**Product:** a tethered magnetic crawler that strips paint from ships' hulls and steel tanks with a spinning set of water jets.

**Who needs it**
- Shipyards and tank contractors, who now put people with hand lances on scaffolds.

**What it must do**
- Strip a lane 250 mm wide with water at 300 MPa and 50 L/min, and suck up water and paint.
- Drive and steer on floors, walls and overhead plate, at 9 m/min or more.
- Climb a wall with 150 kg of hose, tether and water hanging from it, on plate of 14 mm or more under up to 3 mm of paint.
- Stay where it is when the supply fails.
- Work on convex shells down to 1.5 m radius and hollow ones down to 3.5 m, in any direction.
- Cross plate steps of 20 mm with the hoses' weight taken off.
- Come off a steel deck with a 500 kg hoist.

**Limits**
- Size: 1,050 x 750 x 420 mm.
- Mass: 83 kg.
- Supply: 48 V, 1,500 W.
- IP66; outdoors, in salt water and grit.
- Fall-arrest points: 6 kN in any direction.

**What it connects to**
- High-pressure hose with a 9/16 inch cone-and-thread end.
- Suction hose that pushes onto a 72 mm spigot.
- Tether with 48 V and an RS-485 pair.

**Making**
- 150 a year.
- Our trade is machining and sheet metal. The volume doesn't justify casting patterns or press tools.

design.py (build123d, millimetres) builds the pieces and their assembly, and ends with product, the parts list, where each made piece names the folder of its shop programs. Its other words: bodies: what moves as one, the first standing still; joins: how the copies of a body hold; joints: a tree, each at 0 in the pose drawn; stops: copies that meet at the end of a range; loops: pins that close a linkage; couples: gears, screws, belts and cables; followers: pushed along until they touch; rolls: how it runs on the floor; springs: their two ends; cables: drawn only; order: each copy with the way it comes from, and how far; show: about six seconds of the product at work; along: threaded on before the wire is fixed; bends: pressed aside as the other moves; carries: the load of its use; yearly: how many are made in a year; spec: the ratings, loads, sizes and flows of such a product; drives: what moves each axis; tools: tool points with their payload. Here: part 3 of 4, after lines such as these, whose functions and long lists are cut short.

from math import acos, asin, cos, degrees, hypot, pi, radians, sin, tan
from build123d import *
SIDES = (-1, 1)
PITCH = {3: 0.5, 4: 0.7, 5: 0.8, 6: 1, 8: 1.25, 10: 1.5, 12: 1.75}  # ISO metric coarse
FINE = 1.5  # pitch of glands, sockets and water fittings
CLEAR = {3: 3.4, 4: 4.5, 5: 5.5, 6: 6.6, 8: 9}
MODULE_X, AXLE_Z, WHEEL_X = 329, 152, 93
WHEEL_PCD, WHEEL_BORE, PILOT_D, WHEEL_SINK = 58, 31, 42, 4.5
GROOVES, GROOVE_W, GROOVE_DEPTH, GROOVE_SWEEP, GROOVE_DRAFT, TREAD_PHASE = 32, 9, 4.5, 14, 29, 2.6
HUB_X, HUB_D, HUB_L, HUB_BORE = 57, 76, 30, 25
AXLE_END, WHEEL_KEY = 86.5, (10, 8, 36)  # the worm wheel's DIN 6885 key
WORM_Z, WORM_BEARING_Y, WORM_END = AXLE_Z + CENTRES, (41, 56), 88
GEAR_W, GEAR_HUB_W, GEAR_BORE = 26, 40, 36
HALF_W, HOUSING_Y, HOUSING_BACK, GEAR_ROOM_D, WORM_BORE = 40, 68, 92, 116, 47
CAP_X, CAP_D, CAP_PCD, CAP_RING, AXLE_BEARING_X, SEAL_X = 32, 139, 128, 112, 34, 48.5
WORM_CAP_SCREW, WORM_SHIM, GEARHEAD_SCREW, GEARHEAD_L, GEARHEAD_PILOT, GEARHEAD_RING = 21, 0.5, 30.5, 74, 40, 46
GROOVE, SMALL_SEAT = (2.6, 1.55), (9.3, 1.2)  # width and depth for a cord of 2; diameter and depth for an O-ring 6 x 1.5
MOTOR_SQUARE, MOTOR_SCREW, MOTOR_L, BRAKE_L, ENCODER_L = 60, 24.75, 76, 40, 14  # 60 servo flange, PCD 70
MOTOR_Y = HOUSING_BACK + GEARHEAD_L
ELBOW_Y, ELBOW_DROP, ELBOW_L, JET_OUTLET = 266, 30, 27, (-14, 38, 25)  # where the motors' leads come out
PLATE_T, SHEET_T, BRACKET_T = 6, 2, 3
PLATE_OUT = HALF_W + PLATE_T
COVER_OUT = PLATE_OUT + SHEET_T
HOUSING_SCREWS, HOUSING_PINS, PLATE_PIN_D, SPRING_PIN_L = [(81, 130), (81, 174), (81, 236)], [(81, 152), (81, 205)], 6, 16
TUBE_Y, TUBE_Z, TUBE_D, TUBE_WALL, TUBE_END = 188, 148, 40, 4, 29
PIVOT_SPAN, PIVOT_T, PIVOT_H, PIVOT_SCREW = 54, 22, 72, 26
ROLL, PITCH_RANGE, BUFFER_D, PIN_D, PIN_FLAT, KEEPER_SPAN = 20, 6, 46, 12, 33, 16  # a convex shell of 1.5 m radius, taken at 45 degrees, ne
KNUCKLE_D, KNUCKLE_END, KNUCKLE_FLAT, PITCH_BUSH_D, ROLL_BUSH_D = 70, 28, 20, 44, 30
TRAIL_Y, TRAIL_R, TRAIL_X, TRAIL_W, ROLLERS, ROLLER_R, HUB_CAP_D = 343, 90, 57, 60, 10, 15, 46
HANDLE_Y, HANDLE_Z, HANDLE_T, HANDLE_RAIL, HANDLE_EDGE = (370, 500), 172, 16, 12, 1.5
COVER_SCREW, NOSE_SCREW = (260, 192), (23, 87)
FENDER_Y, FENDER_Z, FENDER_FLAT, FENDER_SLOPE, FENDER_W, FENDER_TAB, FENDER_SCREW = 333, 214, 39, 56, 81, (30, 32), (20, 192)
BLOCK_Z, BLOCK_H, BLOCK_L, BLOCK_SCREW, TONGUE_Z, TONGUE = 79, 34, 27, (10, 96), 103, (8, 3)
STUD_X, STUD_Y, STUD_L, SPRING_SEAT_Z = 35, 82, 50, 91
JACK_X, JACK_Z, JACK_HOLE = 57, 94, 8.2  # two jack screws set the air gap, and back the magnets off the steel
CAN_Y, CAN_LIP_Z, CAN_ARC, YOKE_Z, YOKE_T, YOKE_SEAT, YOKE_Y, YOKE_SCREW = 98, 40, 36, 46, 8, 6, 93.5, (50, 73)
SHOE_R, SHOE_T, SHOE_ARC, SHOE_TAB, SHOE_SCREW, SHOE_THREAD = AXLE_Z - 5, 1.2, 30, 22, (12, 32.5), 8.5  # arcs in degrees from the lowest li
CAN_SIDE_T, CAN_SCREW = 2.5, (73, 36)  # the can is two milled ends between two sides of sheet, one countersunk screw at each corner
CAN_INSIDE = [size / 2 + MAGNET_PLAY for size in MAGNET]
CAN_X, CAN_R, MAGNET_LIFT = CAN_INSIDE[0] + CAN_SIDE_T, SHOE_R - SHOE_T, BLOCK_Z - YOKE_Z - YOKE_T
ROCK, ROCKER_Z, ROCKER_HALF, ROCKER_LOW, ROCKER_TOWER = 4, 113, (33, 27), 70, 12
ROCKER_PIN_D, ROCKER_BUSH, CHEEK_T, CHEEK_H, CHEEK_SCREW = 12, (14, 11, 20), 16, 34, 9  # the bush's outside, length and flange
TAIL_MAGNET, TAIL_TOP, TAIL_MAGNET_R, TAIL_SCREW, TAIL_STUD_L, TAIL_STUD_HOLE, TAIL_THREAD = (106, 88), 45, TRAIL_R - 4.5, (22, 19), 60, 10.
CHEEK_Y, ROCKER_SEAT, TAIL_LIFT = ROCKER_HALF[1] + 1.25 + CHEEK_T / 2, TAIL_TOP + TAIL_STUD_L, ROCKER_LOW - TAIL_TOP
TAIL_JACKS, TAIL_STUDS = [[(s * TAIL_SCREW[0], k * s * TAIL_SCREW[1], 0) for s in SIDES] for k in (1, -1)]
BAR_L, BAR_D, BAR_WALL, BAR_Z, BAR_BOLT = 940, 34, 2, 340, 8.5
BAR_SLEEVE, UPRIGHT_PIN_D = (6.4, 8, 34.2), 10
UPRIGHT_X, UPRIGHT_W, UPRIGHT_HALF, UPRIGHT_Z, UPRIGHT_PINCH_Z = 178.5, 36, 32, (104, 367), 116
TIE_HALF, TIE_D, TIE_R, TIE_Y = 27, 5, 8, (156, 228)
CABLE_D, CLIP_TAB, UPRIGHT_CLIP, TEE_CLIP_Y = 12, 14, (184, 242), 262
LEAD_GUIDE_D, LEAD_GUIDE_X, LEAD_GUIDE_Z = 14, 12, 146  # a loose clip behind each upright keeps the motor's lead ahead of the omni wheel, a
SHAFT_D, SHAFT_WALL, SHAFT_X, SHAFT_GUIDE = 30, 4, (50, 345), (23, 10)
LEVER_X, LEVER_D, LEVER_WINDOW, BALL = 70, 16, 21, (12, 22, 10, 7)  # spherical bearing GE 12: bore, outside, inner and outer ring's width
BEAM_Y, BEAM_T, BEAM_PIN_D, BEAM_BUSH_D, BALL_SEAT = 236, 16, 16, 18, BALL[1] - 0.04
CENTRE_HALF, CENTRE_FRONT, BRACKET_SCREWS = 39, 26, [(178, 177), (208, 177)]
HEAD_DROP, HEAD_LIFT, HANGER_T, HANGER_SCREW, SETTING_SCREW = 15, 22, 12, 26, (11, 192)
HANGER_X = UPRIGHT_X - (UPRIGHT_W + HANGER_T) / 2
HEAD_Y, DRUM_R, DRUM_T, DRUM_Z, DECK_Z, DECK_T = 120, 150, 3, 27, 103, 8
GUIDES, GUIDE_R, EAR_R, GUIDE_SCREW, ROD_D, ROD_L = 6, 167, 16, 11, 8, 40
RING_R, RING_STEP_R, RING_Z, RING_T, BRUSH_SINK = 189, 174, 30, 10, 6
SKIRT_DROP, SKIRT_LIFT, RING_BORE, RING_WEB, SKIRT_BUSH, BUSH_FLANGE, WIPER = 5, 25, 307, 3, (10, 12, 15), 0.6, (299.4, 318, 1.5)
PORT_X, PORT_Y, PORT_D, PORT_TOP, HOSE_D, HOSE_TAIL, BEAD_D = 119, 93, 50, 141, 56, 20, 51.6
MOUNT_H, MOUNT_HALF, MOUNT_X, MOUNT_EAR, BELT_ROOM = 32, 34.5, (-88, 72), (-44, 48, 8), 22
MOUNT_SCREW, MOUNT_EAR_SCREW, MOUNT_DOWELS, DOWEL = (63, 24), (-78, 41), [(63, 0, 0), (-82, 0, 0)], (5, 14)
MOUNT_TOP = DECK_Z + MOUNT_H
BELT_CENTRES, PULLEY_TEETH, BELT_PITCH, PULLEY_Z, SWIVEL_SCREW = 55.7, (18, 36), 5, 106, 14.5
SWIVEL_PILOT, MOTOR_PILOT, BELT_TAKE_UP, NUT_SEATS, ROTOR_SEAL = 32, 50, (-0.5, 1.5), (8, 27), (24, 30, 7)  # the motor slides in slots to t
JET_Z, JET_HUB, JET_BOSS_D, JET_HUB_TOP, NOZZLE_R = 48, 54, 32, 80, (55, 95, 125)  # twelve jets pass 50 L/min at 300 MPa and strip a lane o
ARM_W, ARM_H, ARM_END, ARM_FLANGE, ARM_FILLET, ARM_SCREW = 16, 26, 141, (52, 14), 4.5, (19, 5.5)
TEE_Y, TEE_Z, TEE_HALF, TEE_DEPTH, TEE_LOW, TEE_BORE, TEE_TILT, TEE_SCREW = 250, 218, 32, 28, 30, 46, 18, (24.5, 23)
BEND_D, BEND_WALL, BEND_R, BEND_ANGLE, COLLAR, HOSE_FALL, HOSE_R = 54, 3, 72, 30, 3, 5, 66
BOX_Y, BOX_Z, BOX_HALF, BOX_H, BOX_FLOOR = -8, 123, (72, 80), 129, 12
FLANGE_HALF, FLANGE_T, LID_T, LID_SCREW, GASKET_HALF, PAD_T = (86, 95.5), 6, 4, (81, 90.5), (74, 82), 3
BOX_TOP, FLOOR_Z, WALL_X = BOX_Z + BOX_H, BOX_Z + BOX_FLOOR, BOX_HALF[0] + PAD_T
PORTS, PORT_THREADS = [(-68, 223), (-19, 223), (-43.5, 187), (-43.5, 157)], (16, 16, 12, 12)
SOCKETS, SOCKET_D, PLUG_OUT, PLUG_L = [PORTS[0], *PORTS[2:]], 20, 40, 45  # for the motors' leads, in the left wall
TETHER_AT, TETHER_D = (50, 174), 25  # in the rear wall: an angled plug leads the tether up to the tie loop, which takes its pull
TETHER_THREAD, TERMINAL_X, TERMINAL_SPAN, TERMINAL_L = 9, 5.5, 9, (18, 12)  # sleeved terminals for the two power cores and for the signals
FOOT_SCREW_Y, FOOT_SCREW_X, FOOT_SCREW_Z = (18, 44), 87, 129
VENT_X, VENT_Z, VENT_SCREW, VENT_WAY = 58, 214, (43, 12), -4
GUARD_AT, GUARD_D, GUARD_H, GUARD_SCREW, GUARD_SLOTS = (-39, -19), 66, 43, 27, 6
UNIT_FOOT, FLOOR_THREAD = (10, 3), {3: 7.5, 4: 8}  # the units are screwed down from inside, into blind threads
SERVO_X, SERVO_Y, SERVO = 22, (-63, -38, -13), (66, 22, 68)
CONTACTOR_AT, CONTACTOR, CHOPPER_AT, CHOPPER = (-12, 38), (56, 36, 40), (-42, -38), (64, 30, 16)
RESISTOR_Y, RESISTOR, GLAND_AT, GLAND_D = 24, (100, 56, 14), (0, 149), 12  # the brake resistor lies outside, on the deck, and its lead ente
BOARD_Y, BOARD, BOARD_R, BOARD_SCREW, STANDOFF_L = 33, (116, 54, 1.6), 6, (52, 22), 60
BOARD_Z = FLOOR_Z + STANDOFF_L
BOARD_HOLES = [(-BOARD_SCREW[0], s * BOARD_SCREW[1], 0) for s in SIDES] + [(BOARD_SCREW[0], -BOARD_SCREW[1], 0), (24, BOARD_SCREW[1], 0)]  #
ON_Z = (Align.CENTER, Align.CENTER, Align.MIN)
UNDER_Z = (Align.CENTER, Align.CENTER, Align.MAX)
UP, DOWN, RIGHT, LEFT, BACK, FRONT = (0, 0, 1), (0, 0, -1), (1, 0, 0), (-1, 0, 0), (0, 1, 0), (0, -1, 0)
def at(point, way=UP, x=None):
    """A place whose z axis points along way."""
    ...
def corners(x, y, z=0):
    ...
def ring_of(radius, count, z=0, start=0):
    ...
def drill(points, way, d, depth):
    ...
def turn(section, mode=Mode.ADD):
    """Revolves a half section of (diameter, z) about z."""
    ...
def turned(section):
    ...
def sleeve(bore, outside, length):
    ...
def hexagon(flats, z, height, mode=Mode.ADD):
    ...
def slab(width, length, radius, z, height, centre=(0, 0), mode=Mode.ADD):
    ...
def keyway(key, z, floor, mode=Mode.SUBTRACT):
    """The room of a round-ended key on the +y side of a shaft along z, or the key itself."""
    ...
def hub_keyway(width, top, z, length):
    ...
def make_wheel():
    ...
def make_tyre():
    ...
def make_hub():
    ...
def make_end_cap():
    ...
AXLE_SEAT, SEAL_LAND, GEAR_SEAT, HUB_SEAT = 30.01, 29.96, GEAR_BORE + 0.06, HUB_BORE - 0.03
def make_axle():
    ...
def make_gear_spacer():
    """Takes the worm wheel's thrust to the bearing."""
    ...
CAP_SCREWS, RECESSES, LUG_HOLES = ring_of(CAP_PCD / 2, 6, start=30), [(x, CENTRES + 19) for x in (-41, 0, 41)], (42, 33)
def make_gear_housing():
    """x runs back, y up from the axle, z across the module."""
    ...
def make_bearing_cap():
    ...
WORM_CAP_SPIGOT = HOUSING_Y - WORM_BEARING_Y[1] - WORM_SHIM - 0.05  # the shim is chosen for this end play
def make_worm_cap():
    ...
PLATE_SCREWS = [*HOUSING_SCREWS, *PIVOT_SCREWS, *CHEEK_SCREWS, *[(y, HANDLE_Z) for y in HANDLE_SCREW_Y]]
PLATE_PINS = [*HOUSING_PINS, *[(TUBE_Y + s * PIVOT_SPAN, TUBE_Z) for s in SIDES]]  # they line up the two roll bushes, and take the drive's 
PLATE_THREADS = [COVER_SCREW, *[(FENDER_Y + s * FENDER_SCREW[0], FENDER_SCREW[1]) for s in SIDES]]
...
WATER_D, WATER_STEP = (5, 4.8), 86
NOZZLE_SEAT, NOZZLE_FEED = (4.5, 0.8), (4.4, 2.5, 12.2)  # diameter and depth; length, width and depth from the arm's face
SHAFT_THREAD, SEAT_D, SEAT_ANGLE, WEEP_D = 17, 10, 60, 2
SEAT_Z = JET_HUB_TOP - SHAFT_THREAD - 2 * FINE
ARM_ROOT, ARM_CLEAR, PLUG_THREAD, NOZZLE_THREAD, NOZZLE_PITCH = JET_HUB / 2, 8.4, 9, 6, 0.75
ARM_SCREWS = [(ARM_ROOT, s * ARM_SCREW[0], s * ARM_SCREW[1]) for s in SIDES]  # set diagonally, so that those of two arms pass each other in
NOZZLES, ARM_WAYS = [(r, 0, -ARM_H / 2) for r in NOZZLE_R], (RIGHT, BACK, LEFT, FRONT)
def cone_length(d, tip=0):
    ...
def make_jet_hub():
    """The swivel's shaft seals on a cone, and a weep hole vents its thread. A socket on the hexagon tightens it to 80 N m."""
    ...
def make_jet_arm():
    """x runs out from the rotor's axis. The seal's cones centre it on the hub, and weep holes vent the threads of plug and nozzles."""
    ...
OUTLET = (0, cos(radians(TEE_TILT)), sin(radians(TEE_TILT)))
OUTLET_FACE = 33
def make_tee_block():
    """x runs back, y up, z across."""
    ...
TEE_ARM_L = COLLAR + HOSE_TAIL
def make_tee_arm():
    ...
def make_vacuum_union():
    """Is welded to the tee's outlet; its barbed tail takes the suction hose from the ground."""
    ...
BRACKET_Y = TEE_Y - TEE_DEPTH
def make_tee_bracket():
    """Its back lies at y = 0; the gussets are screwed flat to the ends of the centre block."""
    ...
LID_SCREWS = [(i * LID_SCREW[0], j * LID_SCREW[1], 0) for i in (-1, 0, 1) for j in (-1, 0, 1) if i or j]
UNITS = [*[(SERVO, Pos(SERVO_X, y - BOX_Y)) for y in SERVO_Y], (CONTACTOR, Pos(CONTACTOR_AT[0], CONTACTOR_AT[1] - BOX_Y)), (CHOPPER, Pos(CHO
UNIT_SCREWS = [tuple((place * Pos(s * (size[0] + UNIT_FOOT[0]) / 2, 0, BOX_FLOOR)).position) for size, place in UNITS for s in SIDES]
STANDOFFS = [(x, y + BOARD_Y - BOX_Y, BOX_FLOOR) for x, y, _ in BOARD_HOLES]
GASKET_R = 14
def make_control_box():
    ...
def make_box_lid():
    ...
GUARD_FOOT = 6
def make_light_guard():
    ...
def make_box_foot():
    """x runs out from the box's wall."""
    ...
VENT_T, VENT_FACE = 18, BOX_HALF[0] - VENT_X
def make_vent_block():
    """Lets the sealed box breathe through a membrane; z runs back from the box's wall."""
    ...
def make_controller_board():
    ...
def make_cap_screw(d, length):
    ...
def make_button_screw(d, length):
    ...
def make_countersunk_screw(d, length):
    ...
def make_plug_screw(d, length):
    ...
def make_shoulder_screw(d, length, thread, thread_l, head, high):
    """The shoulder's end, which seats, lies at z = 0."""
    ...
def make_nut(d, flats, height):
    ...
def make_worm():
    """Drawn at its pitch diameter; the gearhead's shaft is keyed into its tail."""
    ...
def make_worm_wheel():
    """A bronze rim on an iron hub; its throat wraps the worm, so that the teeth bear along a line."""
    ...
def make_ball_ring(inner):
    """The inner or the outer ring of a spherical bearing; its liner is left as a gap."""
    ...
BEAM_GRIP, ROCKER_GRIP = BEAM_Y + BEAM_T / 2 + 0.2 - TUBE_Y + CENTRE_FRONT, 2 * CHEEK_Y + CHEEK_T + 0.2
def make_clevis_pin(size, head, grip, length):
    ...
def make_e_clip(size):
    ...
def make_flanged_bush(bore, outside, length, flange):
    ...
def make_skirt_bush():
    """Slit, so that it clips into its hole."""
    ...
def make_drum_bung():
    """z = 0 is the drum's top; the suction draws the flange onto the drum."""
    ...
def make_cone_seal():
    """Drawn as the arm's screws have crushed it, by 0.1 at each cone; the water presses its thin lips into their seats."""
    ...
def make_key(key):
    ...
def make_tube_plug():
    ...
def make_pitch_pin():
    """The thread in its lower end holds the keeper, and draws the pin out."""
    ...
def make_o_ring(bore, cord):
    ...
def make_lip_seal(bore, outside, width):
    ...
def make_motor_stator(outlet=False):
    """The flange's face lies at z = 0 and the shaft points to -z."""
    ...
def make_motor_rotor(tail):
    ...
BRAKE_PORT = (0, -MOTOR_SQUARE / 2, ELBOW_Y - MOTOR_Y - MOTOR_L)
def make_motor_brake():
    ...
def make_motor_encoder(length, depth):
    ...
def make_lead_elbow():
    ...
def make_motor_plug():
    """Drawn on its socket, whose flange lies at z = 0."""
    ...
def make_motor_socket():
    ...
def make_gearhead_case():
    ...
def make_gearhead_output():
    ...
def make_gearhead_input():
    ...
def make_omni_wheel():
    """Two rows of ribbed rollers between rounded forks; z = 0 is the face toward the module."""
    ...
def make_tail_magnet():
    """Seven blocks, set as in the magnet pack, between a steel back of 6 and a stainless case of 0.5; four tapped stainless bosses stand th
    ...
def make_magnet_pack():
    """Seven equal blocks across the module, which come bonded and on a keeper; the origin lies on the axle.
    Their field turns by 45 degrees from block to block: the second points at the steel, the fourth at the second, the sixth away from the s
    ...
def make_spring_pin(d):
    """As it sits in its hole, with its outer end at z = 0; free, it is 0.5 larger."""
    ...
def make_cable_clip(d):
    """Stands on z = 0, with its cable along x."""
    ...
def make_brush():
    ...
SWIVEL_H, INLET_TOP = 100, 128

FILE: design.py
def make_swivel_body():
    with BuildPart() as body:
        turn([(20.1, -4), (31.96, -4), (31.96, 0), (50, 0), (50, SWIVEL_H - 1), (30, SWIVEL_H - 1), (30, 60), (37, 60), (37, 24), (20.1, 24)])
        drill(corners(SWIVEL_SCREW, SWIVEL_SCREW), UP, 5, 12)
        drill([(0, -25, 64)], BACK, 2, 11)  # weep hole
    return body.part


def make_swivel_shaft():
    top, seat = JET_HUB_TOP - MOUNT_TOP, SEAT_Z - MOUNT_TOP
    tip, nose = seat - cone_length(SEAT_D, 6.5), seat + cone_length(12, SEAT_D)
    with BuildPart() as shaft:
        turn([(5, tip), (6.5, tip), (12, nose), (12, top - 16), (16, top - 16), (16, top + 1), (17.5, top + 1), (17.5, top + 11), (19.98, top + 14.5), (19.98, 34), (34, 34), (34, 44), (10, 44), (10, 86), (5, 86)])
        for s in SIDES:
            with Locations(at((s * 7.5, 0, top + 6.5), (s, 0, 0))):
                Box(20, 9, 5, align=ON_Z, mode=Mode.SUBTRACT)  # for a spanner of 15; they lie below the cone that leads the lip seal on
        keyway((6, 5.5, 12), PULLEY_Z + 7 - MOUNT_TOP, 6.5, Mode.ADD)
    return shaft.part


def make_swivel_inlet():
    """The seal housing, with a 9/16 inch cone-and-thread port under its gland nut."""
    with BuildPart() as inlet:
        turn([(18, 70), (30, 70), (30, SWIVEL_H - 1), (58, SWIVEL_H - 1), (58, SWIVEL_H + 3), (54, SWIVEL_H + 5), (38, SWIVEL_H + 5), (38, INLET_TOP - 2), (35, INLET_TOP), (25, INLET_TOP), (25, SWIVEL_H + 8), (14, SWIVEL_H + 8), (5, SWIVEL_H), (5, 87), (18, 87)])
        for s in SIDES:
            with Locations(at((0, s * 17.5, SWIVEL_H + 25), (0, s, 0))):
                Box(30, 36, 5, align=ON_Z, mode=Mode.SUBTRACT)
    return inlet.part


def pulley_d(teeth):
    return teeth * BELT_PITCH / pi - 1.14


def make_pulley(teeth, bore, key, flange):
    with BuildPart() as pulley:
        Cylinder(pulley_d(teeth) / 2, 14, align=ON_Z)
        drill(ring_of(pulley_d(teeth) / 2 - 0.6, teeth, 1.5), UP, 3, 11)
        for z in (0, 12.5):
            with Locations((0, 0, z)):
                Cylinder(pulley_d(teeth) / 2 + flange, 1.5, align=ON_Z)
        drill([(0, 0, 0)], UP, bore, 14)
        hub_keyway(key, bore / 2 + 2.3, 0, 14)
    return pulley.part


def make_belt():
    small, large = [pulley_d(teeth) / 2 for teeth in PULLEY_TEETH]
    lean = degrees(acos((small - large) / BELT_CENTRES))
    with BuildPart() as belt:
        for back, mode in ((1.7, Mode.ADD), (0, Mode.SUBTRACT)):
            a, b = Vector(large + back, 0).rotate(Axis.Z, lean), Vector(small + back, 0).rotate(Axis.Z, lean) - Vector(BELT_CENTRES, 0)
            with BuildSketch():
                with BuildLine():
                    ThreePointArc(a, (large + back, 0), (a.X, -a.Y))
                    ThreePointArc(b, (-BELT_CENTRES - small - back, 0), (b.X, -b.Y))
                    Line(a, b)
                    Line((a.X, -a.Y), (b.X, -b.Y))
                make_face()
            extrude(amount=9, mode=mode)
    return belt.part

def make_nozzle():
    """Its nose seals on the edge of its seat; the head stands clear of the arm."""
    seat = NOZZLE_THREAD + 2 * NOZZLE_PITCH
    with BuildPart() as nozzle:
        turn([(0, -seat - 0.3), (NOZZLE_SEAT[0] - 0.6, -seat - 0.3), (5, (5 - NOZZLE_SEAT[0]) / 2 - seat), (5, -NOZZLE_THREAD), (6, -NOZZLE_THREAD), (6, 0.5), (0, 0.5)])
        hexagon(8, 0.5, 5)
        drill([(0, 0, -seat - 1)], UP, 1.4, seat + 7)
    return nozzle.part


def make_arm_plug():
    """Its cone seals on the edge of the water way."""
    seat, end = PLUG_THREAD + 2 * PITCH[8], 0.5 - PLUG_THREAD
    with BuildPart() as plug:
        turn([(0, 0), (8, 0), (8, end), (6.4, end), (6.4, cone_length(6.4, WATER_D[1]) - seat), (4, -cone_length(WATER_D[1], 4) - seat), (0, -cone_length(WATER_D[1], 4) - seat)])
        hexagon(4, 0, -3.5, Mode.SUBTRACT)
    return plug.part


FALL = Vector(0, -cos(radians(HOSE_FALL)), -sin(radians(HOSE_FALL)))


def past_bend(s, run=0):
    """Point and direction on an arm of the tee, this far past its welded bend."""
    angle = radians(BEND_ANGLE)
    way = Vector(s * cos(angle), 0, 0) + FALL * sin(angle)
    return Vector(s * (TEE_HALF + BEND_R * sin(angle)), TEE_Y, TEE_Z) + FALL * BEND_R * (1 - cos(angle)) + way * run, way


def make_weld_bend():
    """Starts along z and turns toward x."""
    with BuildPart() as bend:
        with BuildSketch():
            Circle(BEND_D / 2)
            Circle(BEND_D / 2 - BEND_WALL, mode=Mode.SUBTRACT)
        revolve(axis=Axis((BEND_R, 0, 0), BACK), revolution_arc=BEND_ANGLE)
    return bend.part


def make_hose(s):
    """From an arm of the tee, forward and down to a port of the shroud; both bends have a radius over 60."""
    (start, way), (spigot, _) = past_bend(s, COLLAR), past_bend(s, TEE_ARM_L)
    knee = spigot + way * (s * PORT_X - spigot.X) / way.X
    ahead, corner = knee + FALL * (knee - spigot).length, knee + FALL * (knee.Y - PORT_Y) / -FALL.Y
    cut = HOSE_R * tan(radians(90 - HOSE_FALL) / 2)
    with BuildPart() as hose:
        with BuildLine() as path:
            Line(start, spigot)
            TangentArc(spigot, ahead, tangent=way)
            Line(ahead, corner - FALL * cut)
            TangentArc(corner - FALL * cut, corner - (0, 0, cut), tangent=FALL)
            Line(corner - (0, 0, cut), (s * PORT_X, PORT_Y, PORT_TOP - HOSE_TAIL))
        with BuildSketch(Plane(start, z_dir=way)):
            Circle(HOSE_D / 2)
            Circle(PORT_D / 2, mode=Mode.SUBTRACT)
        sweep(path=path.line)
    return hose.part


def make_hose_clip():
    with BuildPart() as clip:
        turn([(HOSE_D - 0.2, 0), (HOSE_D + 1.2, 0), (HOSE_D + 1.2, 9), (HOSE_D - 0.2, 9)])
        with Locations(at((HOSE_D / 2 + 4, -9, 4.5), BACK)):
            Cylinder(4, 18, align=ON_Z)
    return clip.part


def make_tether_socket():
    with BuildPart() as socket:
        turn([(0, -TETHER_THREAD), (TETHER_D, -TETHER_THREAD), (TETHER_D, 0), (32, 0), (32, 3), (28, 3), (28, 16), (23, 16), (23, 5), (0, 5)])
        with Locations(*[(-TERMINAL_X, s * TERMINAL_SPAN / 2, -TETHER_THREAD) for s in SIDES]):
            Cylinder(3.5, TERMINAL_L[0], align=UNDER_Z)
        with Locations((TERMINAL_X, 0, -TETHER_THREAD)):
            Cylinder(4.5, TERMINAL_L[1], align=UNDER_Z)
    return socket.part


GLAND_THREAD, GLAND_H = 8, 22


def make_gland():
    with BuildPart() as gland:
        turn([(0, -GLAND_THREAD), (GLAND_D, -GLAND_THREAD), (GLAND_D, 5.5), (16.7, 5.5), (16.7, 16), (GLAND_D, GLAND_H), (0, GLAND_H)])
        hexagon(15, 0, 3.5)
        drill([(0, 0, GLAND_H)], DOWN, 4.5, GLAND_H + GLAND_THREAD)
    return gland.part


def make_blanking_plug(d):
    with BuildPart() as plug:
        Cylinder(d / 2, 6, align=UNDER_Z)
        hexagon(d / 2, 0, -3.5, Mode.SUBTRACT)
    return plug.part


def make_status_lamp():
    return turned([(0, -22), (22, -22), (22, 0), (34, 0), (34, 22), (28, 30), (14, 34), (0, 34)])


def make_lid_gasket():
    with BuildPart() as gasket:
        with BuildSketch(mode=Mode.PRIVATE) as plan:
            RectangleRounded(2 * GASKET_HALF[0], 2 * GASKET_HALF[1], GASKET_R)
        with BuildSketch(Plane(plan.wire() @ 0, z_dir=plan.wire() % 0)):
            Circle(1)
        sweep(path=plan.wire())
    return gasket.part


def make_unit(size):
    """A servo drive, the contactor, the brake chopper or its resistor, with a foot at each end."""
    with BuildPart() as unit:
        slab(*size[:2], 2, 0, size[2])
        slab(size[0] + 2 * UNIT_FOOT[0], 16, 3, 0, UNIT_FOOT[1])
        drill([(s * (size[0] + UNIT_FOOT[0]) / 2, 0, 0) for s in SIDES], UP, CLEAR[4], UNIT_FOOT[1])
    return unit.part


def make_standoff():
    with BuildPart() as standoff:
        hexagon(5.5, 0, STANDOFF_L)
        Cylinder(1.5, 6, align=UNDER_Z)
        drill([(0, 0, STANDOFF_L)], DOWN, 3, 10)
    return standoff.part


if __name__ == "__main__":
    MODULES = [Pos(s * MODULE_X, 0, 0) for s in SIDES]
    HEAD, BOX = Pos(0, HEAD_Y, 0), Pos(0, BOX_Y, BOX_Z)
    ACROSS, DECK = at((0, 0, 0), RIGHT), HEAD * Pos(0, 0, DECK_Z)
    SWIVEL, JET_MOTOR = HEAD * Pos(0, 0, MOUNT_TOP), HEAD * Pos(-BELT_CENTRES, 0, MOUNT_TOP)
    ARMS = [HEAD * Pos(0, 0, JET_Z) * Rot(0, 0, 90 * k) for k in range(4)]
    OUT = Pos(0, TEE_Y, TEE_Z) * at(Vector(OUTLET) * OUTLET_FACE, OUTLET, (0, -OUTLET[2], OUTLET[1]))
    MOTORS = [at((s * MODULE_X, MOTOR_Y, WORM_Z), BACK, LEFT) for s in SIDES]

    def both(part, places):
        """The copies of the left module, then those of the right."""
        return [module * place * part for module in MODULES for place in places]

    def outward(x, y=0, z=AXLE_Z):
        """On each side of a module, facing away from it."""
        return [at((s * x, y, z), (s, 0, 0), (0, s, 0)) for s in SIDES]

    def around(places, points):
        return [place * Pos(point) for place in places for point in points]

    def copies(part, places):
        return [place * part for place in places]

    on_axle, on_worm, on_tube = at((0, 0, AXLE_Z), RIGHT), lambda y, way=BACK: at((0, y, WORM_Z), way, LEFT if way == BACK else RIGHT), at((0, TUBE_Y, TUBE_Z), BACK, LEFT)
    pivots = [at((0, TUBE_Y + s * PIVOT_SPAN, TUBE_Z), (0, -s, 0), (s, 0, 0)) for s in SIDES]
    hangers = [Rot(0, 0, a) * Pos(0, -HOUSING_Y, BLOCK_Z) for a in (0, 180)]
    worm_bearings = [on_worm(s * WORM_BEARING_Y[0], (0, s, 0)) for s in SIDES]
    trail_bearings = around(outward(TRAIL_X, TRAIL_Y, TRAIL_R), [(0, 0, 0), (0, 0, TRAIL_W - 12)])
    feet = [at((s * BOX_HALF[0], sum(FOOT_SCREW_Y) / 2, DECK_Z), UP, (s, 0, 0)) for s in SIDES]
    guides = [HEAD * Rot(0, 0, 360 * k / GUIDES) * Pos(GUIDE_R, 0, 0) for k in range(GUIDES)]
    sockets = [at((-WALL_X, *port), LEFT) for port in SOCKETS]
    right_port = lambda k: at((WALL_X - 1, *PORTS[k]), RIGHT)
    vent, units = at((VENT_X, BOX_Y + BOX_HALF[1], VENT_Z), BACK), [BOX * place * Pos(0, 0, BOX_FLOOR) for _, place in UNITS]
    clips = [at((UPRIGHT_W / 2 - UPRIGHT_X, *UPRIGHT_CLIP), RIGHT), at((0, TEE_CLIP_Y, TEE_Z - TEE_LOW), DOWN, LEFT)]
    lead_guides = [at((s * (UPRIGHT_X + LEAD_GUIDE_X), TUBE_Y + UPRIGHT_HALF, LEAD_GUIDE_Z), BACK, LEFT) for s in SIDES]
    on_rocker = lambda y: [at((0, TRAIL_Y + s * y, ROCKER_Z), (0, s, 0)) for s in SIDES]
    rocker_pin, resistor = at((0, TRAIL_Y - CHEEK_Y - CHEEK_T / 2, ROCKER_Z), BACK, DOWN), Pos(0, RESISTOR_Y, DECK_Z)
    along_tube = lambda x, way=None: [at((s * x, TUBE_Y, TUBE_Z), way or (s, 0, 0)) for s in SIDES]
    setting = [at((s * (UPRIGHT_X + UPRIGHT_W / 2), TUBE_Y + k * SETTING_SCREW[0], SETTING_SCREW[1]), (s, 0, 0)) for s in SIDES for k in SIDES]
    beam, beam_pin, keeper = at((0, BEAM_Y, TUBE_Z), FRONT), at((0, TUBE_Y - CENTRE_FRONT, TUBE_Z), BACK, DOWN), at((0, TUBE_Y + KEEPER_SPAN / 2, TUBE_Z - PIN_FLAT), DOWN, BACK)
    balls, carrier = around([beam], [(s * LEVER_X, 0, 0) for s in SIDES]), Pos(0, 0, AXLE_Z)
    on_arm = lambda s, run: at(*past_bend(s, run), FALL.cross(Vector(LEFT)))
    lid, guard = Pos(0, BOX_Y, BOX_TOP), Pos(*GUARD_AT, BOX_TOP + LID_T)
    m8_button, m5_button, m5_cap, m5_nut = make_button_screw(8, 16), make_button_screw(5, 10), make_cap_screw(5, 16), make_nut(5, 8, 4.7)

    assembly = Compound(children=[
        Pos(0, TUBE_Y, TUBE_Z) * make_cross_tube(),  # Cross tube-1
        *copies(make_tube_plug(), outward(TUBE_HALF, TUBE_Y, TUBE_Z)),  # Tube plug
        at((0, TUBE_Y, TUBE_Z), RIGHT) * make_centre_block(),  # Centre block-1
        *copies(make_half_shaft(), along_tube(0)),  # Half shaft
        *copies(make_shaft_guide(), along_tube(SHAFT_X[0])),  # Shaft guide
        *copies(make_pitch_lever(), along_tube(LEVER_X, BACK)),  # Pitch lever
        *copies(make_ball_ring(True), balls),  # Lever bearing inner ring
        *copies(make_ball_ring(False), balls),  # Lever bearing outer ring
        beam * make_balance_beam(),  # Balance beam-1
        beam * Pos(0, 0, BEAM_T / 2) * make_flanged_bush(BEAM_PIN_D, BEAM_BUSH_D, BEAM_T, 24),  # Beam bush-1
        beam_pin * make_clevis_pin(BEAM_PIN_D, 25, BEAM_GRIP, 90),  # Beam pin-1
        beam_pin * Pos(0, 0, BEAM_GRIP) * make_e_clip(BEAM_PIN_D),  # Beam clip-1
        *copies(make_upright(), along_tube(UPRIGHT_X, RIGHT)),  # Upright
        *copies(make_cap_screw(8, 50), [at((s * UPRIGHT_X, TUBE_Y + UPRIGHT_HALF - 12, UPRIGHT_PINCH_Z), BACK) for s in SIDES]),  # Upright pinch screw
        *copies(make_spring_pin(UPRIGHT_PIN_D), [at((s * UPRIGHT_X, TUBE_Y + k * UPRIGHT_HALF, TUBE_Z), (0, k, 0)) for s in SIDES for k in SIDES]),  # Upright pin
        *copies(make_cable_clip(CABLE_D), clips),  # Cable clip
        *copies(make_cable_clip(LEAD_GUIDE_D), lead_guides),  # Lead guide
        *copies(m5_button, around(clips + lead_guides, [(0, CLIP_TAB, 2)])),  # Clip screw
        Pos(0, TUBE_Y, BAR_Z) * make_handling_bar(),  # Handling bar-1
        *copies(sleeve(*BAR_SLEEVE), [at((x, TUBE_Y - BAR_SLEEVE[2] / 2, BAR_Z), BACK) for x in BAR_BOLTS]),  # Bar sleeve
        Pos(0, TIE_Y[0], BAR_Z) * make_tie_loop(),  # Tie loop-1
        *copies(make_cap_screw(6, 45), [at((x, TUBE_Y - BAR_D / 2 - 3, BAR_Z), FRONT) for x in BAR_BOLTS]),  # Bar screw
        *copies(make_roll_buffer(), [at((s * (MODULE_X - HALF_W + 8), TUBE_Y, TUBE_Z), (-s, 0, 0)) for s in SIDES]),  # Roll buffer
        *copies(make_head_hanger(), along_tube(HANGER_X, RIGHT)),  # Head hanger
        *copies(sleeve(8.4, 16, 1.6), setting),  # Setting washer
        *copies(make_cap_screw(8, 50), around(setting, [(0, 0, 1.6)])),  # Setting screw
        *both(make_knuckle(), [on_tube]),  # Knuckle
        *both(make_pitch_bush(), outward(KNUCKLE_FLAT, TUBE_Y, TUBE_Z)),  # Pitch bush
        *both(make_pitch_pin(), [Pos(0, TUBE_Y, TUBE_Z - PIN_FLAT)]),  # Pitch pin
        *both(make_pin_keeper(), [keeper]),  # Pin keeper
        *both(make_button_screw(6, 10), around([keeper], [(s * KEEPER_SPAN / 2, 0, SHEET_T) for s in SIDES])),  # Keeper screw with thread lock
        *both(make_pivot_block(), pivots),  # Pivot block
        *both(make_roll_bush(), around(pivots, [(0, 0, PIVOT_T / 2)])),  # Roll bush
        *both(make_side_plate(), [Pos(x, 0, 0) * ACROSS for x in (-PLATE_OUT, HALF_W)]),  # Side plate
        *both(m8_button, [at((s * PLATE_OUT, y, z), (s, 0, 0)) for s in SIDES for y, z in PLATE_SCREWS]),  # Side plate screw with thread lock
        *both(make_spring_pin(PLATE_PIN_D), [at((s * PLATE_OUT, y, z), (s, 0, 0)) for s in SIDES for y, z in PLATE_PINS]),  # Side plate pin
        *both(make_gear_housing(), [on_axle]),  # Gear housing
        *both(make_plug_screw(10, 10), [at((0, -HOUSING_Y, AXLE_Z), FRONT)]),  # Oil plug
        *both(make_worm(), [on_worm(0)]),  # Worm
        *both(turned([(25, 0), (41, 0), (35, 15), (25, 15)]), worm_bearings),  # Worm bearing inner ring
        *both(turned([(41.1, 0), (WORM_BORE, 0), (WORM_BORE, 15), (35.1, 15)]), worm_bearings),  # Worm bearing outer ring
        *both(sleeve(37, WORM_BORE - 0.1, WORM_SHIM), [on_worm(WORM_CAP_SPIGOT - HOUSING_Y)]),  # Worm shim
        *both(make_worm_cap(), [on_worm(-HOUSING_Y, FRONT)]),  # Worm cap
        *both(make_o_ring(43.8, 2), [on_worm(4.65 - HOUSING_Y)]),  # Worm cap O-ring
        *both(m5_cap, around([on_worm(-HOUSING_Y, FRONT)], corners(WORM_CAP_SCREW, WORM_CAP_SCREW, 6))),  # Worm cap screw
        *both(make_axle(), [on_axle]),  # Axle
        *both(make_worm_wheel(), [on_axle]),  # Worm wheel
        *both(make_gear_spacer(), [on_axle * Pos(0, 0, GEAR_HUB_W / 2)]),  # Gear spacer
        *both(make_key(WHEEL_KEY), [on_axle * Pos(0, GEAR_BORE / 2 - 5, 0)]),  # Worm wheel key
        *both(sleeve(30, 39, 13), outward(AXLE_BEARING_X)),  # Axle bearing inner ring
        *both(sleeve(39.1, 55, 13), outward(AXLE_BEARING_X)),  # Axle bearing outer ring
        *both(make_bearing_cap(), outward(CAP_X)),  # Bearing cap
        *both(make_o_ring(CAP_RING, 2.5), outward(CAP_X + 4.05)),  # Bearing cap O-ring
        *both(make_lip_seal(SEAL_LAND, 47, 7), outward(SEAL_X)),  # Axle seal
        *both(m5_cap, around(outward(PLATE_OUT), CAP_SCREWS)),  # Bearing cap screw
        *both(make_o_ring(GEARHEAD_RING, 2), [on_worm(HOUSING_BACK - GROOVE[1] / 2)]),  # Gearhead O-ring
        *both(make_gearhead_case(), [on_worm(HOUSING_BACK)]),  # Gearhead case
        *both(make_gearhead_output(), [on_worm(HOUSING_BACK)]),  # Gearhead output
        *both(make_gearhead_input(), [on_worm(HOUSING_BACK)]),  # Gearhead input
        *both(m5_cap, around([on_worm(HOUSING_BACK)], corners(GEARHEAD_SCREW, GEARHEAD_SCREW, 8))),  # Gearhead screw
        *copies(make_motor_stator(), MOTORS),  # Drive motor stator
        *copies(make_motor_rotor(BRAKE_L + 8), MOTORS),  # Drive motor rotor
        *copies(make_motor_brake(), around(MOTORS, [(0, 0, MOTOR_L)])),  # Drive motor brake
        *copies(make_motor_encoder(ENCODER_L, 10), around(MOTORS, [(0, 0, MOTOR_L + BRAKE_L)])),  # Drive motor encoder
        *copies(m5_cap, around(MOTORS, corners(MOTOR_SCREW, MOTOR_SCREW, 6))),  # Drive motor screw
        *copies(make_lead_elbow(), [at((s * MODULE_X, ELBOW_Y, WORM_Z - MOTOR_SQUARE / 2), DOWN, (-s, 0, 0)) for s in SIDES]),  # Lead elbow
        *both(make_hub(), outward(HUB_X)),  # Hub
        *both(make_end_cap(), outward(HUB_X + HUB_L)),  # Axle end cap
        *both(make_button_screw(8, 20), outward(HUB_X + HUB_L + 3)),  # Axle end screw with thread lock
        *both(make_wheel(), outward(WHEEL_X)),  # Drive wheel
        *both(make_tyre(), [at((s * WHEEL_X, 0, AXLE_Z), RIGHT) * Rot(0, 0, TREAD_PHASE) for s in SIDES]),  # Tyre
        *both(make_countersunk_screw(8, 20), around(outward(WHEEL_X), ring_of(WHEEL_PCD / 2, 4, -0.04))),  # Wheel screw with thread lock
        *both(make_hanger_block(), hangers),  # Hanger block
        *both(make_cap_screw(6, 30), [h * at((s * BLOCK_SCREW[0], 8 - BLOCK_L, BLOCK_SCREW[1] - BLOCK_Z), FRONT) for h in hangers for s in SIDES]),  # Hanger screw
        *both(make_shoulder_screw(9.97, STUD_L, 8, 13, 16, 7), [at(p, DOWN) for p in corners(STUD_X, STUD_Y, STUD_SEAT_Z)]),  # Magnet stud
        *both(make_magnet_spring(), [Pos(p) for p in corners(STUD_X, STUD_Y, YOKE_Z + YOKE_T)]),  # Magnet spring
        *both(make_magnet_yoke(), [Pos(0, 0, YOKE_Z)]),  # Magnet yoke
        *both(make_magnet_pack(), [carrier]),  # Magnet pack
        *both(make_magnet_can_end(), [carrier * Rot(0, 0, a) for a in (180, 0)]),  # Magnet can end
        *both(make_magnet_can_side(), outward(CAN_INSIDE[0])),  # Magnet can side
        *both(make_countersunk_screw(3, 8), [at((s * (CAN_X - 0.04), k * CAN_SCREW[0], CAN_SCREW[1]), (s, 0, 0)) for s in SIDES for k in SIDES]),  # Can screw with thread lock
        *both(make_countersunk_screw(5, 20), [Pos(p) for p in corners(*YOKE_SCREW, YOKE_Z + YOKE_T - 0.04)]),  # Yoke screw
        *both(make_wear_shoe(), [carrier]),  # Wear shoe
        *both(make_button_screw(4, 8), [carrier * at(point, -Vector(way), RIGHT) for point, way in shoe_screws(SHOE_R)]),  # Shoe screw with thread lock
        *both(make_cap_screw(8, 50), around([Pos(0, 0, JACK_Z)], JACKS)),  # Jack screw
        *both(make_rocker_cheek(), on_rocker(CHEEK_Y)),  # Rocker cheek
        *both(make_rocker(), [Pos(0, TRAIL_Y, TRAIL_R)]),  # Rocker
        *both(make_flanged_bush(ROCKER_PIN_D, *ROCKER_BUSH), on_rocker(ROCKER_HALF[1])),  # Rocker bush
        *both(make_clevis_pin(ROCKER_PIN_D, 18, ROCKER_GRIP, 95), [rocker_pin]),  # Rocker pin
        *both(make_e_clip(ROCKER_PIN_D), [rocker_pin * Pos(0, 0, ROCKER_GRIP)]),  # Rocker clip
        *both(make_tail_magnet(), [Pos(0, TRAIL_Y, TAIL_TOP)]),  # Tail magnet
        *both(make_shoulder_screw(9.97, TAIL_STUD_L, 8, 13, 16, 7), around([Pos(0, TRAIL_Y, TAIL_TOP)], TAIL_STUDS)),  # Tail stud
        *both(make_cap_screw(8, 70), around([Pos(0, TRAIL_Y, ROCKER_SEAT)], TAIL_JACKS)),  # Tail jack screw
        *both(make_trailing_axle(), [at((0, TRAIL_Y, TRAIL_R), RIGHT)]),  # Trailing axle
        *both(make_wheel_spacer(), outward(ROCKER_HALF[0], TRAIL_Y, TRAIL_R)),  # Wheel spacer
        *both(make_bearing_spacer(), outward(TRAIL_X + 12, TRAIL_Y, TRAIL_R)),  # Bearing spacer
        *both(make_omni_wheel(), outward(TRAIL_X, TRAIL_Y, TRAIL_R)),  # Omni wheel
        *both(sleeve(20, 27, 12), trail_bearings),  # Trailing bearing inner ring
        *both(sleeve(27.1, 42, 12), trail_bearings),  # Trailing bearing outer ring
        *both(make_hub_cap(), outward(TRAIL_END, TRAIL_Y, TRAIL_R)),  # Hub cap
        *both(m8_button, outward(TRAIL_END + HUB_CAP_SEAT, TRAIL_Y, TRAIL_R)),  # Trailing screw with thread lock
        *both(make_tail_handle(), [Pos(0, HANDLE_Y[0], HANDLE_Z)]),  # Tail handle
        *both(make_module_cover(), [Pos(0, 0, 0)]),  # Module cover
        *both(make_button_screw(5, 8), outward(COVER_OUT, *COVER_SCREW)),  # Cover screw
        *both(make_button_screw(4, 10), [at((s * NOSE_SCREW[0], -NOSE_FACE - SHEET_T, NOSE_SCREW[1]), FRONT) for s in SIDES]),  # Nose screw
        *both(make_fender(), [at((s * COVER_OUT, FENDER_Y, FENDER_Z), UP, (s, 0, 0)) for s in SIDES]),  # Fender
        *both(m5_button, [at((s * (COVER_OUT + SHEET_T), y, z), (s, 0, 0)) for s in SIDES for y, z in PLATE_THREADS[1:]]),  # Fender screw
        DECK * Pos(0, 0, -DECK_T) * make_shroud_deck(),  # Shroud deck-1
        HEAD * Pos(0, 0, DRUM_Z) * make_shroud_drum(),  # Shroud drum-1
        DECK * Pos(0, 0, -DECK_T) * make_drum_bung(),  # Drum bung-1
        *copies(make_suction_port(), [Pos(s * PORT_X, PORT_Y, DECK_Z - DECK_T) for s in SIDES]),  # Suction port
        *copies(make_cap_screw(6, 20), [DECK * Pos(0, 0, -DECK_T) * at(p, DOWN) for p in HEAD_SCREWS]),  # Head screw with thread lock
        DECK * Pos(0, 0, -DECK_T) * make_lip_seal(19.98, *ROTOR_SEAL[1:]),  # Rotor seal-1
        *copies(make_guide_post(), around(guides, [(0, 0, DECK_Z)])),  # Guide post
        *copies(make_button_screw(3, 16), around([DECK * Pos(0, 0, POST_FLANGE)], GUIDE_SCREWS)),  # Post screw
        *copies(make_shoulder_screw(ROD_D - 0.03, ROD_L, 6, 11, 13, 5.5), [guide * at((0, 0, ROD_SEAT_Z), DOWN) for guide in guides]),  # Guide rod
        *copies(make_skirt_spring(), around(guides, [(0, 0, RING_Z + RING_T)])),  # Skirt spring
        HEAD * Pos(0, 0, RING_Z) * make_skirt_ring(),  # Skirt ring-1
        *copies(make_skirt_bush(), around(guides, [(0, 0, WEB_Z)])),  # Skirt bush
        HEAD * Pos(0, 0, RING_Z + RING_T - WIPER[2]) * make_skirt_wiper(),  # Skirt wiper-1
        HEAD * make_brush(),  # Skirt brush-1
        *copies(make_cap_screw(4, 12), around([HEAD], ring_of(GUIDE_R, GUIDES, RING_Z + RING_T - BRUSH_SINK, 30))),  # Brush screw
        DECK * make_swivel_mount(),  # Swivel mount-1
        *copies(make_cap_screw(6, 40), around([SWIVEL], MOUNT_SCREWS)),  # Mount screw
        *copies(make_cap_screw(6, 16), around([DECK * Pos(0, 0, MOUNT_EAR[2])], EAR_SCREWS)),  # Mount ear screw

        *copies(turned([(0, 0), (4, 0), (DOWEL[0], 0.5), (DOWEL[0], DOWEL[1] - 0.5), (4, DOWEL[1]), (0, DOWEL[1])]), around([DECK * Pos(0, 0, -DOWEL[1] / 2)], MOUNT_DOWELS)),  # Mount dowel
        SWIVEL * make_swivel_body(),  # Swivel body-1
        SWIVEL * make_swivel_shaft(),  # Swivel shaft-1
        SWIVEL * Pos(0, 0, 24) * sleeve(20.1, 37, 10),  # Swivel thrust bearing-1
        SWIVEL * Pos(0, 0, 70) * sleeve(10.1, 18, 7),  # Swivel backup ring-1
        SWIVEL * Pos(0, 0, 77) * sleeve(9.4, 18.6, 10),  # Swivel pressure seal-1
        SWIVEL * make_swivel_inlet(),  # Swivel inlet-1
        *copies(make_button_screw(5, 20), [DECK * at(p, DOWN) for p in corners(SWIVEL_SCREW, SWIVEL_SCREW, BELT_ROOM)]),  # Swivel screw
        JET_MOTOR * make_motor_stator(outlet=True),  # Jet motor stator-1
        JET_MOTOR * make_motor_rotor(8),  # Jet motor rotor-1
        JET_MOTOR * Pos(0, 0, MOTOR_L) * make_motor_encoder(12, 9),  # Jet motor encoder-1
        *copies(make_cap_screw(5, 35), around([SWIVEL * Pos(0, 0, 6)], JET_MOTOR_SCREWS[:2])),  # Jet motor long screw
        *copies(m5_cap, around([SWIVEL * Pos(0, 0, 6)], JET_MOTOR_SCREWS[2:])),  # Jet motor screw
        *copies(m5_nut, [DECK * at((x, y, NUT_SEATS[k // 2]), DOWN) for k, (x, y, _) in enumerate(JET_MOTOR_SCREWS)]),  # Jet motor nut
        HEAD * Pos(-BELT_CENTRES, 0, PULLEY_Z) * make_pulley(PULLEY_TEETH[0], 14.01, 5, 2.5),  # Motor pulley-1
        HEAD * Pos(0, 0, PULLEY_Z) * make_pulley(PULLEY_TEETH[1], 20.01, 6, 0),  # Rotor pulley-1
        HEAD * Pos(0, 0, PULLEY_Z + 2.5) * make_belt(),  # Timing belt-1
        HEAD * Pos(0, 0, JET_Z) * make_jet_hub(),  # Jet hub-1
        *copies(make_jet_arm(), ARMS),  # Jet arm
        *copies(make_cone_seal(), [arm * at((ARM_ROOT, 0, 0), RIGHT) for arm in ARMS]),  # Arm seal
        *copies(make_cap_screw(8, 25), [arm * at((x + ARM_FLANGE[1], y, z), RIGHT) for arm in ARMS for x, y, z in ARM_SCREWS]),  # Arm screw with thread lock
        *copies(make_arm_plug(), [arm * at((ARM_END, 0, 0), RIGHT) for arm in ARMS]),  # Arm plug
        *copies(make_nozzle(), [arm * at(p, DOWN) for arm in ARMS for p in NOZZLES]),  # Nozzle
        at((0, TEE_Y, TEE_Z), RIGHT) * make_tee_block(),  # Tee block-1
        *copies(make_weld_bend(), [at((s * TEE_HALF, TEE_Y, TEE_Z), (s, 0, 0), FALL) for s in SIDES]),  # Tee bend
        *copies(make_tee_arm(), [on_arm(s, 0) for s in SIDES]),  # Tee arm
        OUT * make_vacuum_union(),  # Vacuum union-1
        Pos(0, BRACKET_Y, 0) * make_tee_bracket(),  # Tee bracket-1
        *copies(make_button_screw(5, 12), [at((a, BRACKET_Y - BRACKET_T, TEE_Z + b), FRONT) for a, b, _ in corners(*TEE_SCREW)]),  # Tee screw
        *copies(make_cap_screw(6, 16), [at((s * (CENTRE_HALF + BRACKET_T), y, z), (s, 0, 0)) for s in SIDES for y, z in BRACKET_SCREWS]),  # Bracket screw with thread lock
        make_hose(-1),  # Left vacuum hose-1
        make_hose(1),  # Right vacuum hose-1
        *copies(make_hose_clip(), [p for s in SIDES for p in (at((s * PORT_X, PORT_Y, PORT_TOP - HOSE_TAIL + 4.5), UP, BACK), on_arm(s, COLLAR + 3))]),  # Hose clip
        resistor * make_unit(RESISTOR),  # Brake resistor-1
        *copies(make_button_screw(4, 10), around([DECK * Pos(0, 0, UNIT_FOOT[1])], RESISTOR_SCREWS)),  # Resistor screw
        *copies(make_box_foot(), feet),  # Box foot
        *copies(m5_button, around([DECK * Pos(0, 0, BRACKET_T)], FOOT_SCREWS)),  # Foot screw
        *copies(m5_button, [at((s * (BOX_HALF[0] + BRACKET_T), y, FOOT_SCREW_Z), (s, 0, 0)) for s in SIDES for y in FOOT_SCREW_Y]),  # Box screw
        BOX * make_control_box(),  # Control box-1
        *copies(make_unit(SERVO), units[:3]),  # Servo drive
        units[3] * make_unit(CONTACTOR),  # Contactor-1
        units[4] * make_unit(CHOPPER),  # Brake chopper-1
        *copies(make_button_screw(4, 10), around([BOX * Pos(0, 0, UNIT_FOOT[1])], UNIT_SCREWS)),  # Floor screw
        *copies(make_standoff(), around([BOX], STANDOFFS)),  # Standoff
        Pos(0, BOARD_Y, BOARD_Z) * make_controller_board(),  # Controller board-1
        *copies(make_button_screw(3, 10), around([Pos(0, BOARD_Y, BOARD_Z + BOARD[2])], BOARD_HOLES)),  # Board screw
        at((TETHER_AT[0], BOX_Y + BOX_HALF[1], TETHER_AT[1]), BACK) * make_tether_socket(),  # Tether socket-1
        at((-WALL_X, *GLAND_AT), LEFT) * make_gland(),  # Resistor gland-1
        *copies(make_motor_socket(), sockets),  # Motor socket
        *copies(make_motor_plug(), sockets),  # Motor plug
        *copies(make_blanking_plug(16), [right_port(0), right_port(1)]),  # Large blanking plug
        *copies(make_blanking_plug(12), [right_port(2), right_port(3)]),  # Small blanking plug
        vent * make_vent_block(),  # Vent block-1
        vent * Pos(VENT_WAY, 0, SMALL_SEAT[1] / 2) * make_o_ring(6, 1.5),  # Vent O-ring-1
        vent * at((VENT_FACE - 1, 0, VENT_T / 2), RIGHT) * make_blanking_plug(12),  # Membrane vent-1
        *copies(make_cap_screw(4, 25), around([vent], [(VENT_SCREW[0] - VENT_X, s * VENT_SCREW[1], VENT_T) for s in SIDES])),  # Vent screw with sealant
        lid * Pos(0, 0, 1 - GROOVE[1]) * make_lid_gasket(),  # Lid O-ring-1
        lid * make_box_lid(),  # Box lid-1
        *copies(make_countersunk_screw(3, 10), around([lid * Pos(0, 0, LID_T - 0.04)], LID_SCREWS)),  # Lid screw
        guard * make_status_lamp(),  # Status lamp-1
        guard * Pos(0, 0, -LID_T - 5) * make_nut(22, 27, 5),  # Lamp nut-1
        guard * make_light_guard(),  # Light guard-1
        *copies(make_button_screw(3, 10), around([guard], corners(GUARD_SCREW, GUARD_SCREW, GUARD_FOOT))),  # Guard screw with sealant
    ])


ALU, SHEET_ALU, STAINLESS, HARD_STAINLESS = "aluminium 6061-T6", "aluminium 5052-H32", "stainless steel 304", "stainless steel 420"
# Axles, hubs and levers are 420, hardened, tempered to about 800 MPa and passivated.
ROTOR_STEEL = HARD_STAINLESS
WHITE, PALE = "#eef0f0 paint", "#d9dadd paint"
NAMES = ("left", "right")


def made(material, finish, **more):
    return {"material": material, "finish": finish, **more}


def standard(name):
    return {"bought": name, "finish": "stainless steel"}


def bought(name, finish, material, grams, *threads, **more):
    return {"bought": name, "finish": finish, "material": material, "grams": grams, **({"threads": list(threads)} if threads else {}), **more}


def thread(male, d, start, way, length, pitch=None):
    return {"male": male, "d": d, "pitch": pitch or PITCH[d], "from": list(start), "to": list(Vector(start) + Vector(way) * length)}


DRIVE_MOTOR = "brushless servo motor 48 V 400 W 1.27 N m 3000 rpm IP67, with spring brake 2 N m, absolute encoder and a hybrid flying lead"
JET_SERVO = "brushless servo motor 48 V 400 W 1.27 N m 3000 rpm IP67, with encoder and a hybrid flying lead"
GEARHEAD = "planetary gearbox size 60, 20:1, 44 N m, 70 N m peak, sealed, with clamping hub and motor gasket"
WORM_SET = "worm reducer set, centres 65, module 3.5, 2 starts and 28 teeth, 250 N m, 500 N m peak: hardened and ground worm, throated CuSn12Ni wheel, ends to order"
UHP_SWIVEL = "rotary swivel 300 MPa 60 L/min 2000 rpm"
LAMP = "LED status lamp 5 V 1 W IP67, 22 mm fitting"
BEARINGS = {"Worm": ("taper roller bearing 32005 (25x47x15)", "bearing steel 100Cr6", 55), "Axle": ("sealed ball bearing 6006-2RS (30x55x13)", "bearing steel 100Cr6", 58),
            "Trailing": ("sealed stainless ball bearing S6004-2RS (20x42x12)", HARD_STAINLESS, 34), "Lever": ("stainless spherical plain bearing GE 12 C (12x22x10), PTFE-lined", HARD_STAINLESS, 8)}

PIECES = {
    "Cross tube": made(STAINLESS, "stainless steel"),
    "Upright": made(ALU, "aluminium"),
    "Handling bar": made(STAINLESS, "#b5a37c paint"),
    "Tie loop": made(STAINLESS, "stainless steel"),
    "Roll buffer": made("rubber EPDM", "black rubber"),
    "Centre block": made(ALU, "aluminium"),
    "Half shaft": made(STAINLESS, "stainless steel"),
    "Shaft guide": made("acetal (POM)", "black plastic"),
    "Pitch lever": made(HARD_STAINLESS, "stainless steel"),
    "Balance beam": made(ALU, "aluminium"),
    "Head hanger": made(ALU, "aluminium"),
    "Pin keeper": made(STAINLESS, "stainless steel"),
    "Knuckle": made(STAINLESS, "stainless steel"),
    "Pitch bush": made("phosphor bronze", "bronze"),
    "Roll bush": made("phosphor bronze", "bronze"),
    "Pivot block": made(ALU, "aluminium"),
    "Side plate": made(ALU, "aluminium"),
    "Gear housing": made(ALU, "aluminium"),
    "Gear spacer": made(STAINLESS, "stainless steel"),
    "Worm cap": made(ALU, "aluminium"),
    "Axle": made(HARD_STAINLESS, "stainless steel"),
    "Bearing cap": made(ALU, "aluminium"),
    "Hub": made(HARD_STAINLESS, "stainless steel"),
    "Axle end cap": made(STAINLESS, "stainless steel"),
    "Drive wheel": made(ALU, "aluminium"),
    "Tyre": made("rubber NR", "black rubber"),
    "Hanger block": made(ALU, "aluminium"),
    "Magnet spring": made(STAINLESS, "stainless steel"),
    "Magnet yoke": made("mild steel S235", "#2e2f30 paint"),
    "Magnet can end": made(ALU, "aluminium"),
    "Magnet can side": made(SHEET_ALU, "aluminium"),
    "Wear shoe": made("stainless steel 316", "stainless steel"),
    "Rocker": made(ALU, "aluminium"),
    "Rocker cheek": made(ALU, "aluminium"),
    "Trailing axle": made(HARD_STAINLESS, "stainless steel"),
    "Wheel spacer": made(ALU, "aluminium"),
    "Bearing spacer": made(ALU, "aluminium"),
    "Hub cap": made(ALU, "aluminium"),
    "Tail handle": made(ALU, "aluminium"),
    "Module cover": made(SHEET_ALU, WHITE),
    "Fender": made(SHEET_ALU, WHITE),
    "Shroud deck": made(SHEET_ALU, "aluminium"),
    "Shroud drum": made(SHEET_ALU, "aluminium"),
    "Suction port": made(ALU, "aluminium"),
    "Guide post": made(ALU, "black paint"),
    "Skirt spring": made(STAINLESS, "stainless steel"),
    "Skirt ring": made(SHEET_ALU, "aluminium"),
    "Skirt wiper": made("rubber EPDM", "black rubber"),
    "Swivel mount": made(ALU, "aluminium"),
    "Jet hub": made(ROTOR_STEEL, "stainless steel"),
    "Jet arm": made(ROTOR_STEEL, "stainless steel"),
    # Tee and union are TIG-welded with 5356 filler, sized for half of the T6 yield, and then plated with nickel and chrome, their threads masked
    "Tee block": made(ALU, "chrome"),
    "Tee arm": made(ALU, "chrome"),
    "Vacuum union": made(ALU, "chrome"),
    "Tee bracket": made(STAINLESS, "stainless steel"),
    "Box foot": made(STAINLESS, "stainless steel"),
    "Control box": made(ALU, PALE),
    "Box lid": made(SHEET_ALU, PALE),
    "Vent block": made("brass C360", "brass"),
    "Light guard": made("PA12", "white plastic"),
    "Controller board": made("FR4", "green plastic"),
    "Upright pinch screw": standard("ISO4762 M8x50"),
    "Bar screw": standard("ISO4762 M6x45"),
    "Setting screw": standard("ISO4762 M8x50"),
    "Setting washer": standard("ISO7089 M8"),
    "Beam clip": standard("DIN6799 12"),
    "Keeper screw with thread lock": standard("ISO7380 M6x10"),
    "Clip screw": standard("ISO7380 M5x10"),
    "Side plate screw with thread lock": standard("ISO7380 M8x16"),
    "Worm cap screw": standard("ISO4762 M5x16"),
    "Bearing cap screw": standard("ISO4762 M5x16"),
    "Gearhead screw": standard("ISO4762 M5x16"),
    "Drive motor screw": standard("ISO4762 M5x16"),
    "Axle end screw with thread lock": standard("ISO7380 M8x20"),
    "Wheel screw with thread lock": standard("ISO10642 M8x20"),
    "Hanger screw": standard("ISO4762 M6x30"),
    "Yoke screw": standard("ISO10642 M5x20"),
    "Can screw with thread lock": standard("ISO10642 M3x8"),
    "Shoe screw with thread lock": standard("ISO7380 M4x8"),
    "Rocker clip": standard("DIN6799 9"),
    "Trailing screw with thread lock": standard("ISO7380 M8x16"),
    "Cover screw": standard("ISO7380 M5x8"),
    "Nose screw": standard("ISO7380 M4x10"),
    "Fender screw": standard("ISO7380 M5x10"),
    "Head screw with thread lock": standard("ISO4762 M6x20"),
    "Post screw": standard("ISO7380 M3x16"),
    "Brush screw": standard("ISO4762 M4x12"),
    "Mount screw": standard("ISO4762 M6x40"),
    "Mount ear screw": standard("ISO4762 M6x16"),
    "Mount dowel": standard("ISO2338 5x14"),
    "Swivel screw": standard("ISO7380 M5x20"),
    "Jet motor long screw": standard("ISO4762 M5x35"),
    "Jet motor screw": standard("ISO4762 M5x16"),
    "Jet motor nut": standard("ISO4032 M5"),
    "Tee screw": standard("ISO7380 M5x12"),
    "Bracket screw with thread lock": standard("ISO4762 M6x16"),
    "Resistor screw": standard("ISO7380 M4x10"),
    "Foot screw": standard("ISO7380 M5x10"),
    "Box screw": standard("ISO7380 M5x10"),
    "Floor screw": standard("ISO7380 M4x10"),
    "Board screw": standard("ISO7380 M3x10"),
    "Vent screw with sealant": standard("ISO4762 M4x25"),
    "Lid screw": standard("ISO10642 M3x10"),
    "Guard screw with sealant": standard("ISO7380 M3x10"),
    "Worm cap O-ring": {"bought": "ORING 43.8x2"},
    "Gearhead O-ring": {"bought": "ORING 46x2"},
    "Vent O-ring": {"bought": "ORING 6x1.5"},
    "Bearing cap O-ring": {"bought": "ORING 112x2.5"},
    **{f"{name} bearing {ring} ring": bought(kind, "steel", material, grams) for name, (kind, material, grams) in BEARINGS.items() for ring in ("inner", "outer")},
    "Worm": bought(WORM_SET, "steel", "case-hardening steel 16MnCr5", 650),
    "Worm wheel": bought(WORM_SET, "bronze", "phosphor bronze", 1350),
    "Worm wheel key": bought("parallel key DIN 6885 A 10x8x36", "steel", "steel C45", 21),
    "Worm shim": bought("shim ring DIN 988 37x47x0.5", "steel", "spring steel", 3),
    "Oil plug": bought("hexagon socket plug M10 with sealing coat", "stainless steel", STAINLESS, 5, thread(True, 10, (0, 0, 0), DOWN, 10)),
    "Pitch pin": bought("pull dowel ISO 8735 12x65, tapped M6", "stainless steel", HARD_STAINLESS, 55, thread(False, 6, (0, 0, 0), UP, 12)),
    "Upright pin": bought("slotted spring pin ISO 8752 10x16", "stainless steel", "stainless spring steel 301", 6),
    "Side plate pin": bought("slotted spring pin ISO 8752 6x16", "stainless steel", "stainless spring steel 301", 2),
    "Beam pin": bought("clevis pin 16 x 90 with a groove for a clip, hardened", "stainless steel", HARD_STAINLESS, 153),
    "Beam bush": bought("flanged plain bush 16x18x17, PTFE-lined bronze", "bronze", "phosphor bronze", 9),
    "Rocker pin": bought("clevis pin 12 x 95 with a groove for a clip, hardened", "stainless steel", HARD_STAINLESS, 90),
    "Rocker bush": bought("flanged plain bush 12x14x12, PTFE-lined bronze", "bronze", "phosphor bronze", 5),
    "Skirt bush": bought("slit clip bush 10x12x3 with two flanges", "black plastic", "acetal (POM)", 0.3, flexible=True),
    "Drum bung": bought("rectangular blanking plug 40 x 11", "black rubber", "rubber EPDM", 4),
    "Bar sleeve": bought("spacer sleeve 8 x 6.4 x 34.2", "stainless steel", STAINLESS, 5),
    "Cable clip": bought("P-clip for a cable of 12", "black plastic", "PA6", 1),
    "Lead guide": bought("P-clip for a cable of 14", "black plastic", "PA6", 1),
    "Arm seal": bought("metal double-cone seal, 60 degrees, bore 5, 400 MPa", "stainless steel", "stainless steel 316", 4),
    # Two of them hold at least 21 kN; the seal takes 5 of that, and the water, sealed at 6.5 across, 10
    "Arm screw with thread lock": bought("socket cap screw ISO 4762 M8x25 A4-80, tightened to 24 N m", "stainless steel", "stainless steel 316", 16, thread(True, 8, (0, 0, 0), DOWN, 25)),
    "Arm plug": bought("coned plug M8, 300 MPa", "stainless steel", HARD_STAINLESS, 4, thread(True, 8, (0, 0, 0), DOWN, PLUG_THREAD - 0.5)),
    "Tube plug": bought("ribbed plug for 40 x 4 tube", "black plastic", "LDPE", 5),
    "Axle seal": bought("double-lip shaft seal 30x47x7 NBR", "black rubber", "rubber NBR", 12),
    "Rotor seal": bought("double-lip shaft seal 20x30x7 FKM", "black rubber", "rubber FKM", 5),
    "Lid O-ring": bought("O-ring 189x2 EPDM", "black rubber", "rubber EPDM", 2),
    "Gearhead case": bought(GEARHEAD, "#3a3c3e paint", ALU, 560, *[thread(False, 5, p, DOWN, 14) for p in corners(MOTOR_SCREW, MOTOR_SCREW, GEARHEAD_L)]),
    "Gearhead output": bought(GEARHEAD, "steel", "steel C45", 330),
    "Gearhead input": bought(GEARHEAD, "steel", "steel C45", 110),
    "Drive motor stator": bought(DRIVE_MOTOR, "black paint", ALU, 950),
    "Drive motor rotor": bought(DRIVE_MOTOR, "steel", "steel C45", 400),
    "Drive motor brake": bought(DRIVE_MOTOR, "black paint", ALU, 420, thread(False, 20, BRAKE_PORT, BACK, 7, FINE)),
    "Drive motor encoder": bought(DRIVE_MOTOR, "black plastic", ALU, 80),
    "Jet motor stator": bought(JET_SERVO, "black paint", ALU, 950),
    "Jet motor rotor": bought(JET_SERVO, "steel", "steel C45", 380),
    "Jet motor encoder": bought(JET_SERVO, "black plastic", ALU, 70),
    "Lead elbow": bought("angled cable gland M20 IP68 with lock ring, for a cable of 12", "black plastic", "PA6", 22, thread(True, 20, (0, 0, 0), DOWN, 6, FINE)),
    "Motor socket": bought("keyed hybrid socket M23 IP67, 4 x 30 A and 8 signal poles, M20 thread", "chrome", "brass C360", 45, thread(True, SOCKET_D, (0, 0, 0), DOWN, 8, FINE), thread(True, 23, (0, 0, 4), UP, 14, 1)),
    "Motor plug": bought("keyed angled hybrid plug M23 IP67, 4 x 30 A and 8 signal poles", "chrome", "zinc", 110, thread(False, 23, (0, 0, 7), UP, 11, 1)),
    "Magnet stud": bought("hardened stainless shoulder screw ISO 7379 10x50 M8 with locking patch", "stainless steel", HARD_STAINLESS, 45, thread(True, 8, (0, 0, 0), DOWN, 13)),
